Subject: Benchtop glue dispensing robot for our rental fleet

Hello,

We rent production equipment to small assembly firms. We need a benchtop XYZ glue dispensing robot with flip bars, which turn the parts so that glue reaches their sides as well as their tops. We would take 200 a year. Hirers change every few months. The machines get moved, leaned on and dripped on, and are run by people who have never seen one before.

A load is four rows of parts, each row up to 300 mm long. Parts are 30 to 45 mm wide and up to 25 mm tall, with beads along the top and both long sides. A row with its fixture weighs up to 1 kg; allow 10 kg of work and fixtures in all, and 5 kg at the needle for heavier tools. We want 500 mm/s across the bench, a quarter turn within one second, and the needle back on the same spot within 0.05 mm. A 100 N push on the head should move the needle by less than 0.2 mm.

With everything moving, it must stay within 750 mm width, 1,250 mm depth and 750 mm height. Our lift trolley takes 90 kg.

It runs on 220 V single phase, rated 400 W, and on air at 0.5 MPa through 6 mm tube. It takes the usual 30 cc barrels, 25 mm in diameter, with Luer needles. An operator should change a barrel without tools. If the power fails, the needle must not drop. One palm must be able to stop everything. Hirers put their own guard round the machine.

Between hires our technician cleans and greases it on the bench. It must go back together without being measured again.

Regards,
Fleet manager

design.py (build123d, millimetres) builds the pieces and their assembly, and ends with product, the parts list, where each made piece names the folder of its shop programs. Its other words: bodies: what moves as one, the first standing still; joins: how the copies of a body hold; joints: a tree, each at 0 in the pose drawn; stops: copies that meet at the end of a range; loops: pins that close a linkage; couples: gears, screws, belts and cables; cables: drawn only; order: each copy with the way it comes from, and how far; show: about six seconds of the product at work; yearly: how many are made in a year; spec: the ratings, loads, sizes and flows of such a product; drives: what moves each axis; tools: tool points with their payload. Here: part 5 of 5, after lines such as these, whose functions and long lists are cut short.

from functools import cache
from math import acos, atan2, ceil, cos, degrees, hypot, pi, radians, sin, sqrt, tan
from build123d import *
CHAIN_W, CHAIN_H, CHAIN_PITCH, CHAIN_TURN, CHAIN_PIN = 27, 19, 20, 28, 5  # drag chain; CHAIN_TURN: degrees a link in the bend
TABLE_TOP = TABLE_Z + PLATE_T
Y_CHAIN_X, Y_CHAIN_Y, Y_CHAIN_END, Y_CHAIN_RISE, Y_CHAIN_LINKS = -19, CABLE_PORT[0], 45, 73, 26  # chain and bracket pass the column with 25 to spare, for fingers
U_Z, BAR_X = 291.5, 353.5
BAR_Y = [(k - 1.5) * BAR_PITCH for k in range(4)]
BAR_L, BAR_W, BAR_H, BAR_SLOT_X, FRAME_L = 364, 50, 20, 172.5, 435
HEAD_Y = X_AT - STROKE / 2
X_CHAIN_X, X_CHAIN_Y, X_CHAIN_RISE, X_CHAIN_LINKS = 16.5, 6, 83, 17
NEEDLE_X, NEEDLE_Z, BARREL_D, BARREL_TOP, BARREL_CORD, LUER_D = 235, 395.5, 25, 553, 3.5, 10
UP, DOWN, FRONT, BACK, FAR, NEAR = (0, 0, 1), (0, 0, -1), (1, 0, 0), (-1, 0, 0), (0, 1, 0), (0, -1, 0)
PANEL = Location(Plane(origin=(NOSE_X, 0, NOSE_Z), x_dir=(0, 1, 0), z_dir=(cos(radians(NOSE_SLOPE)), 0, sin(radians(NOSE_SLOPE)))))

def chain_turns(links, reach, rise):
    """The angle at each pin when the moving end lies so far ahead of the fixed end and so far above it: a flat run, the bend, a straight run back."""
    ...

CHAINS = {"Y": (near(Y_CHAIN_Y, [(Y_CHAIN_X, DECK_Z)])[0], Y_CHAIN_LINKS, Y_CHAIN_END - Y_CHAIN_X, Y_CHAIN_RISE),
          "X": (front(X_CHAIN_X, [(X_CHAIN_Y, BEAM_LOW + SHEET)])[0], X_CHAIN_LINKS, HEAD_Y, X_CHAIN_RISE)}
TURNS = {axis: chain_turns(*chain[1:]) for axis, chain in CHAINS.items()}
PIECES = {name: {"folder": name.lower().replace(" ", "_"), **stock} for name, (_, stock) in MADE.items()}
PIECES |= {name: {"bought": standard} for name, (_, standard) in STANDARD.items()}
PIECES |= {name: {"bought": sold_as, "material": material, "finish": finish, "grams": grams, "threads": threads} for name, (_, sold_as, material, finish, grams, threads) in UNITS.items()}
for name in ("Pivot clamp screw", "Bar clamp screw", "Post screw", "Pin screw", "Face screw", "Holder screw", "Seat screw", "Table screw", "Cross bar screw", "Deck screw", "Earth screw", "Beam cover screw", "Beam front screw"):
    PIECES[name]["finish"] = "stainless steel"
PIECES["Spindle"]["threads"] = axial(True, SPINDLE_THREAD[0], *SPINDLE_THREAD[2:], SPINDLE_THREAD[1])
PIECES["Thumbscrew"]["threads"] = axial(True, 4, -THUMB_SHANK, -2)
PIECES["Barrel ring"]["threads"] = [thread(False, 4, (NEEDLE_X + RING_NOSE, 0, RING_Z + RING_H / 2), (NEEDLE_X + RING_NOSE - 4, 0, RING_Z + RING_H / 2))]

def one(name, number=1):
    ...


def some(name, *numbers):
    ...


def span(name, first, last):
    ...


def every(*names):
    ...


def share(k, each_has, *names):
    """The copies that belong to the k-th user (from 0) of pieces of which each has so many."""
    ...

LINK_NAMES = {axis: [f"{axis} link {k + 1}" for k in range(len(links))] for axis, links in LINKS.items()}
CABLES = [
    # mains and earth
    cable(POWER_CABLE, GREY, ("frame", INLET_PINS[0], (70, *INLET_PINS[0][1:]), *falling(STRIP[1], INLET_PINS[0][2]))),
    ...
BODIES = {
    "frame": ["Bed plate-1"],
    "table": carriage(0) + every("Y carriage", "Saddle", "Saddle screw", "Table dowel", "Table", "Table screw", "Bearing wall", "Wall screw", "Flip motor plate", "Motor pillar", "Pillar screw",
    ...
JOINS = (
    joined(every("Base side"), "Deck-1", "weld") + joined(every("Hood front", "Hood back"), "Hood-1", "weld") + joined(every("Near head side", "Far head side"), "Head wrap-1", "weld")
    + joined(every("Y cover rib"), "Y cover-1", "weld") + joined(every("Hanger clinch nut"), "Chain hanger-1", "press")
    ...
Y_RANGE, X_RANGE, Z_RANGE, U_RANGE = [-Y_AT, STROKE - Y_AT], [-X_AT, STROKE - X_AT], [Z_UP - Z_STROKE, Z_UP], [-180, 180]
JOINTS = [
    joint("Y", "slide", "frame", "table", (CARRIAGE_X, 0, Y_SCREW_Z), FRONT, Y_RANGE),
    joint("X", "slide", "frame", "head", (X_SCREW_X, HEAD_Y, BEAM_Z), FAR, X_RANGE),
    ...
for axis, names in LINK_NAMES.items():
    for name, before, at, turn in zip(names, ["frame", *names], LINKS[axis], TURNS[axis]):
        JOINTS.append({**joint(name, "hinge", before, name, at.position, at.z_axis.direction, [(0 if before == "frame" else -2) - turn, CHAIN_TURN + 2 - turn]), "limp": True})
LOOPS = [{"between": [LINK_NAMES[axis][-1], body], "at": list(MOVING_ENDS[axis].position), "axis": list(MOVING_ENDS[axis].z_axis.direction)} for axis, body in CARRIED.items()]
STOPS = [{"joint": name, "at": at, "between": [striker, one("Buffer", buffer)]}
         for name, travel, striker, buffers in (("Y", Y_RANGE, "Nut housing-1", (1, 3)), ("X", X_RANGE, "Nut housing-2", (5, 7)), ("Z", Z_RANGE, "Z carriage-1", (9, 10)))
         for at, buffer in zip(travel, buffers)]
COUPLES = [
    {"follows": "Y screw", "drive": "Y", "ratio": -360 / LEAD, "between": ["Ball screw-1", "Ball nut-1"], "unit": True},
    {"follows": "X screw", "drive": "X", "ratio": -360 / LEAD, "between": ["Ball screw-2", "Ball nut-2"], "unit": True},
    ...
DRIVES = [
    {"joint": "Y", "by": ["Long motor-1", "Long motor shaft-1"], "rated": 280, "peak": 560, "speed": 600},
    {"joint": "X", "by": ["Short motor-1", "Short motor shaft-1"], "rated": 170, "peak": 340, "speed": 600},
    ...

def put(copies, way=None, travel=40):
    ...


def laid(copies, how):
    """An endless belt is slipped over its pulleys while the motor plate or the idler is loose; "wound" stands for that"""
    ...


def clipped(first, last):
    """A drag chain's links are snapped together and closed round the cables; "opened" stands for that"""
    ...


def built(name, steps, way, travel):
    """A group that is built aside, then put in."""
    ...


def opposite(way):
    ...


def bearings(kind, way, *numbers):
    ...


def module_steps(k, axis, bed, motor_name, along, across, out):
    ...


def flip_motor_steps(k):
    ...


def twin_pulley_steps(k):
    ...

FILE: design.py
def bar_steps(k):
    post = [put(share(k, 1, "Post")), *bearings("Small", FRONT, k + 4), put(share(k, 1, "Idle pin"), BACK), put(share(k, 1, "Pin washer"), FRONT), put(share(k, 1, "Pin screw"), FRONT),
            put(one("End block", 2 * k + 2), BACK)]
    return [put(one("End block", 2 * k + 1), FRONT), *built(f"post {k + 1}", post, UP, 40), put(share(k, 2, "Post screw"), UP, 100),
            put(share(k, 1, "Bar"), UP), put(share(k, 2, "Bar clamp screw"), NEAR), put(share(k, 2, "Pivot clamp screw"), UP)]


OUTWARD = tuple(PANEL.z_axis.direction)
INWARD = opposite(OUTWARD)
ALONG_SLOPE = [put(every("Regulator"), INWARD, 60), put(every("Regulator nut"), OUTWARD), put(every("Gauge", "Stop button", "Reset button", "Start button"), OUTWARD),
               put(every("Gauge clamp", "Button nut"), INWARD), put(every("Gauge nut"), INWARD)]

FLIP_DRIVE = [
    put("Bearing wall-1"), *bearings("Spindle", BACK, 2, 4, 6, 8, 1, 3, 5, 7), put(span("Retainer", 3, 6), BACK), put(span("Retainer screw", 9, 24), BACK),
    put(every("Spindle"), FRONT, 60), put(span("Lock nut", 3, 6), BACK), put(every("Spindle pulley"), BACK), put(every("Spindle set screw"), UP), *twin_pulley_steps(0), *twin_pulley_steps(1),
    put(share(0, 1, "Idler stud", "Idler roller"), BACK), put(share(1, 1, "Idler stud", "Idler roller"), BACK), laid(every("Link belt"), "wound"), put(every("Idler screw"), FRONT),
    put(every("Motor pillar"), BACK), *flip_motor_steps(0), *flip_motor_steps(1), laid(every("Flip belt"), "wound"), put(every("Pillar screw"), BACK, 150),
]

TABLE = [
    put("Table-1"), put(span("Table dowel", 5, 8), UP),
    *built("hood floor", [put("Hood floor-1"), put(span("Hood clinch nut", 1, 3), FRONT), put(some("Hood clinch nut", 4, 5), FAR), put(some("Hood clinch nut", 6, 7), NEAR), put(some("Grommet", 2, 3), UP)], UP, 40),
    put(every("Hood floor screw"), UP), *built("flip drive", FLIP_DRIVE, UP, 60), put(every("Wall screw"), DOWN), put("Cross bar-1", UP), put(every("Cross bar screw"), UP),
    *[step for k in reversed(range(4)) for step in bar_steps(k)],
    *built("hood", [put("Hood-1"), put("Hood front-1", FRONT), put("Hood back-1", BACK)], UP, 130), put("Chain bracket-1", NEAR),
    put(span("Hood screw", 1, 3), BACK), put(some("Hood screw", 4, 5, 8), NEAR), put(some("Hood screw", 6, 7, 9), FAR), put("Chain end-1", DOWN), put(some("Chain end screw", 1, 2), UP),
]

Z_UNIT = [
    put("Z back plate-1"), put(some("Z dowel", 1, 2), UP), put(some("Z dowel", 3, 4), DOWN), put(every("Z rail"), FRONT), put(every("Z rail screw"), FRONT), put(every("Z block"), UP, 100),
    *built("Z slide", [put("Z carriage-1"), put(every("Z ball screw", "Z ball nut"), UP, 220), put(every("Z flange screw"), UP, 80), put("Flag-3", FRONT), put(some("Flag screw", 5, 6), FRONT)], FRONT, 60),
    put(every("Z block screw"), FRONT), put(every("Brake", "Brake disc"), DOWN),
    *built("Z foot", [put("Z foot block-1"), *bearings("Small", UP, 1), put("Buffer post-1", UP), put("Buffer-9", UP)], DOWN, 60),
    put(every("Foot block screw"), DOWN), put(every("Brake screw"), UP),
    *built("Z top", [put("Z top block-1"), *bearings("Small", UP, 2, 3), put("Z retainer-1", UP), put(every("Z retainer screw"), UP), put(["Buffer-10", "Home sensor-3"], DOWN), put(some("Sensor screw", 5, 6), DOWN)], UP, 80),
    put(every("Top block screw"), UP), put("Z lock nut-1", UP), put("Z screw pulley-1", UP), put("Pulley set screw-6", FAR, 60),
    *built("Z motor", [put("Z motor plate-1"), put(["Short motor-2", "Short motor shaft-2"], DOWN), put(span("Belt motor screw", 9, 12), DOWN, 90), put("Z motor pulley-1", UP), put("Pulley set screw-5", FRONT)], UP, 120),
    laid(every("Z belt"), "wound"), put(every("Z plate screw"), UP),
]

HANGER = [put("Chain hanger-1"), put(every("Hanger clinch nut"), DOWN, 10), put("Chain end-2", DOWN), put(some("Chain end screw", 3, 4), UP, 60)]

DRIVER_TRAY = [
    put("Driver tray-1"), put(span("Tray clinch nut", 1, 14) + every("Board standoff"), DOWN), put("Cable gland-1", UP), put("Gland nut-1", DOWN),
    put(every("Stepper driver", "Valve", "Ejector", "Controller board"), UP), put(span("Lug screw", 1, 14) + every("Board screw"), UP, 50),
]

SUPPLY_TRAY = [
    put("Supply tray-1"), put(span("Tray clinch nut", 15, 18) + ["Earth screw-4"], DOWN), put("Toothed washer-4", UP), put("Earth lug-4", UP), put("Earth nut-3", UP),
    put(every("Motor supply", "Logic supply", "Contactor", "Terminal strip"), UP), put(every("Motor supply screw", "Logic supply screw"), DOWN), put(span("Lug screw", 15, 18), UP, 50),
]

ORDER = [
    put("Bed plate-1"), put(every("Riser dowel") + some("Column dowel", 1, 2), UP), put(every("Column"), UP), put(every("Column screw"), DOWN), put(some("Column dowel", 3, 4), FRONT),
    put(every("Side rail"), UP, 100), put(every("Tie screw"), BACK, 130), put(every("Side rail screw"), DOWN),
    put(every("Foot spacer"), DOWN), put(every("Rubber foot"), DOWN), put(every("Foot screw"), DOWN, 70), put(every("Y riser", "Deck pillar"), UP),
    *built("Y module", module_steps(0, "Y", "Y bed-1", "Long motor", FRONT, FAR, UP), UP, 40), put(every("Riser screw"), UP, 120),
    put("Toothed washer-1", UP), put("Earth lug-1", UP), put("Earth screw-1", UP),
    *built("driver tray", DRIVER_TRAY, UP, 120), *built("supply tray", SUPPLY_TRAY, UP, 120), put(every("Tray screw"), UP),
    put("Y carriage-1", UP), put(share(0, 16, "Block screw") + share(0, 4, "Housing screw") + some("Table dowel", 1, 2), UP),
    *built("base shell", [put("Deck-1"), put("Base side-1", NEAR), put("Base side-2", FAR), put(every("Panel clinch nut"), INWARD), put(["Earth screw-2", "Cover block-1"], UP),
                          put(["Toothed washer-2"] + some("Cover block screw", 3, 4), DOWN), put("Earth lug-2", DOWN), put("Earth nut-1", DOWN)], FRONT, 700),
    put(every("Deck screw"), UP), put(some("Skirt screw", 1, 2), NEAR), put(some("Skirt screw", 3, 4), FAR),
    *built("front panel", [put("Front panel-1"), *ALONG_SLOPE], FRONT, 80), put(every("Panel screw"), OUTWARD), put(span("Skirt screw", 8, 10), FRONT),
    put(every("Column liner"), UP, 360),
    *built("rear cover", [put("Rear cover-1"), put(["Cover rest-1", "Chain anchor-1"], UP), put(some("Cover block screw", 1, 2) + some("Chain anchor screw", 1, 2), DOWN, 20),
                          put(every("Inlet clinch nut", "Fan"), FRONT), put(["Mains inlet-1", "Air socket-1", "Door socket-1", "Grommet-1", "Grommet-4"], BACK, 50), put(every("Inlet screw", "Fan screw") + ["Earth screw-3"], BACK),
                          put(every("Fan nut") + ["Air socket nut-1", "Gland nut-2", "Toothed washer-3"], FRONT), put("Earth lug-3", FRONT), put("Earth nut-2", FRONT)], BACK, 60),
    put(span("Skirt screw", 5, 7), BACK), put("Saddle-1", UP), put(every("Saddle screw") + some("Table dowel", 3, 4), UP),
    *built("table", TABLE, UP, 330), put(every("Table screw"), UP, 130), *clipped(1, Y_CHAIN_LINKS),
    *built("Y cover", [put("Y cover-1"), put("Y cover rib-1", DOWN)], FRONT, 740), put(every("Y cover screw"), FRONT),

    *built("X module", [*module_steps(1, "X", "X beam-1", "Short motor", FAR, UP, FRONT), put("X carriage-1", FRONT),
                        put(share(1, 16, "Block screw") + share(1, 4, "Housing screw") + every("Arm dowel"), FRONT)], FRONT, 100),
    put(every("Beam screw"), BACK, 50),
    *built("beam cover", [put("Beam cover-1"), put("Chain anchor-2", FRONT, 120), put(some("Chain anchor screw", 3, 4), DOWN),
                          {"group": "hanger", "steps": HANGER}, {"put": ["@hanger"], "path": [[0, 0, -20], [130, 0, 0]]}, *clipped(Y_CHAIN_LINKS + 1, Y_CHAIN_LINKS + X_CHAIN_LINKS)], BACK, 130),
    put(span("Beam cover screw", 1, 3), UP), put(span("Beam cover screw", 4, 6), DOWN, 20),
    *built("beam front", [put("Beam front-1"), put(some("Beam clinch nut", 1, 2), DOWN), put(some("Beam clinch nut", 3, 4), UP)], FRONT, 50),
    put(some("Beam front screw", 1, 2), UP), put(some("Beam front screw", 3, 4), DOWN),
    *built("near column cover", [put("Near column cover-1"), put(every("Cradle clinch nut"), FAR)], NEAR, 60), put("Far column cover-1", FAR, 60),
    put(span("Column cover screw", 1, 4), FRONT), put(span("Column cover screw", 5, 8), BACK),
    *built("head floor", [put("Head floor-1"), put(every("Head clinch nut"), FRONT), put("Oval grommet-1", UP)], UP, 40), put(every("Head floor screw", "Hanger screw"), UP),
    *built("Z unit", Z_UNIT, FRONT, 120), put(some("Arm screw", 1, 2), BACK, 140), put(some("Arm screw", 3, 4), BACK),
    *built("head cover", [put("Head wrap-1"), put("Near head side-1", NEAR), put("Far head side-1", FAR), put("Air socket-2", FAR), put("Air socket nut-2", NEAR)], UP, 290),
    put("Head cover screw-1", NEAR), put("Head cover screw-2", FAR), put(some("Head cover screw", 3, 4), FRONT), put(some("Head cover screw", 5, 6), BACK),
    put("Face plate-1", FRONT), put(every("Face screw"), FRONT),
    *built("holder", [put("Holder plate-1"), put("Syringe seat-1", FRONT), put(every("Seat screw"), FRONT), put("Barrel ring-1", FRONT), put(every("Ring screw"), BACK)], FRONT, 40),
    put(every("Holder screw"), FRONT), *built("syringe", [put("Syringe-1"), put("Barrel O-ring-1", DOWN, 100)], UP, 130), put("Needle-1", DOWN, 20),
    *built("thumbscrew", [put("Thumbscrew-1"), put("Thumbscrew nut-1", BACK)], FRONT, 30),
    put("Cradle-1", NEAR), put(every("Cradle screw"), NEAR, 50), put(every("Pendant", "Pendant back", "Pendant screen", "Pendant keys", "Pendant plug"), UP, 150),
    laid(every("Cable tie"), "tied"),
]


def rolled_to(axis, travel):
    links, reach, rise = CHAINS[axis][1:]
    return chain_turns(links, reach + travel, rise)


def played(moves):
    steps, now = [], dict.fromkeys(("X", "Y", "Z", "U1", "U2"), 0)
    for seconds, goal in moves:
        start = dict(now)
        count = max([1] + [ceil(abs(goal[axis] - start[axis]) / (1.5 * CHAIN_PITCH)) for axis in CHAINS if axis in goal])
        for k in range(1, count + 1):
            move = {name: start[name] + (value - start[name]) * k / count for name, value in goal.items()}
            for axis in [axis for axis in CHAINS if axis in goal]:
                pins = zip(LINK_NAMES[axis], TURNS[axis], rolled_to(axis, now[axis]), rolled_to(axis, move[axis]))
                move |= {name: round(new - drawn, 3) for name, drawn, old, new in pins if min(old, new) < CHAIN_TURN - 0.01}
            now |= move
            steps.append({"move": move, "seconds": round(seconds / count, 3), "steady": count > 1})
    return steps


BEAD_Z, SIDE_BEAD_Z = U_Z + BAR_H / 2 + 2 - NEEDLE_Z, U_Z + BAR_W / 2 + 2 - NEEDLE_Z
BEAD_Y, BEAD_X = (30, NEEDLE_X - BAR_X - BAR_L / 2), [y - HEAD_Y for y in BAR_Y]
SHOW = played([
    (0.5, {"X": BEAD_X[0] - 20, "Y": BEAD_Y[0]}), (0.3, {"Z": BEAD_Z}), (1, {"Y": BEAD_Y[1]}), (0.2, {"Z": -40}), (0.3, {"X": BEAD_X[1]}), (0.2, {"Z": BEAD_Z}), (1, {"Y": BEAD_Y[0]}), (0.3, {"Z": 0}),
    (0.6, {"U1": -90, "U2": -90, "X": BEAD_X[3]}), (0.3, {"Z": SIDE_BEAD_Z}), (0.7, {"Y": -180}), (0.3, {"Z": 0}),
    (0.8, {"X": X_RANGE[1], "Y": Y_RANGE[1], "U1": 0, "U2": 0}), (0.7, {"X": 0, "Y": 0}),
])

product = {
    "name": "Benchtop XYZ glue dispensing robot with flip bars",
    "yearly": 200,
    "pieces": PIECES,
    "bodies": BODIES,
    "joins": JOINS,
    "joints": JOINTS,
    "stops": STOPS,
    "couples": COUPLES,
    "drives": DRIVES,
    "loops": LOOPS,
    "tools": [{"on": "Needle-1", "at": [NEEDLE_X, HEAD_Y, NEEDLE_Z], "payload_kg": 5}, {"on": "Table-1", "at": [BAR_X, 0, TABLE_TOP], "payload_kg": 10}],
    "cables": CABLES,
    "order": ORDER,
    "show": SHOW,
    "spec": {"grams": 83000, "volts": 220, "watts": 400},
}
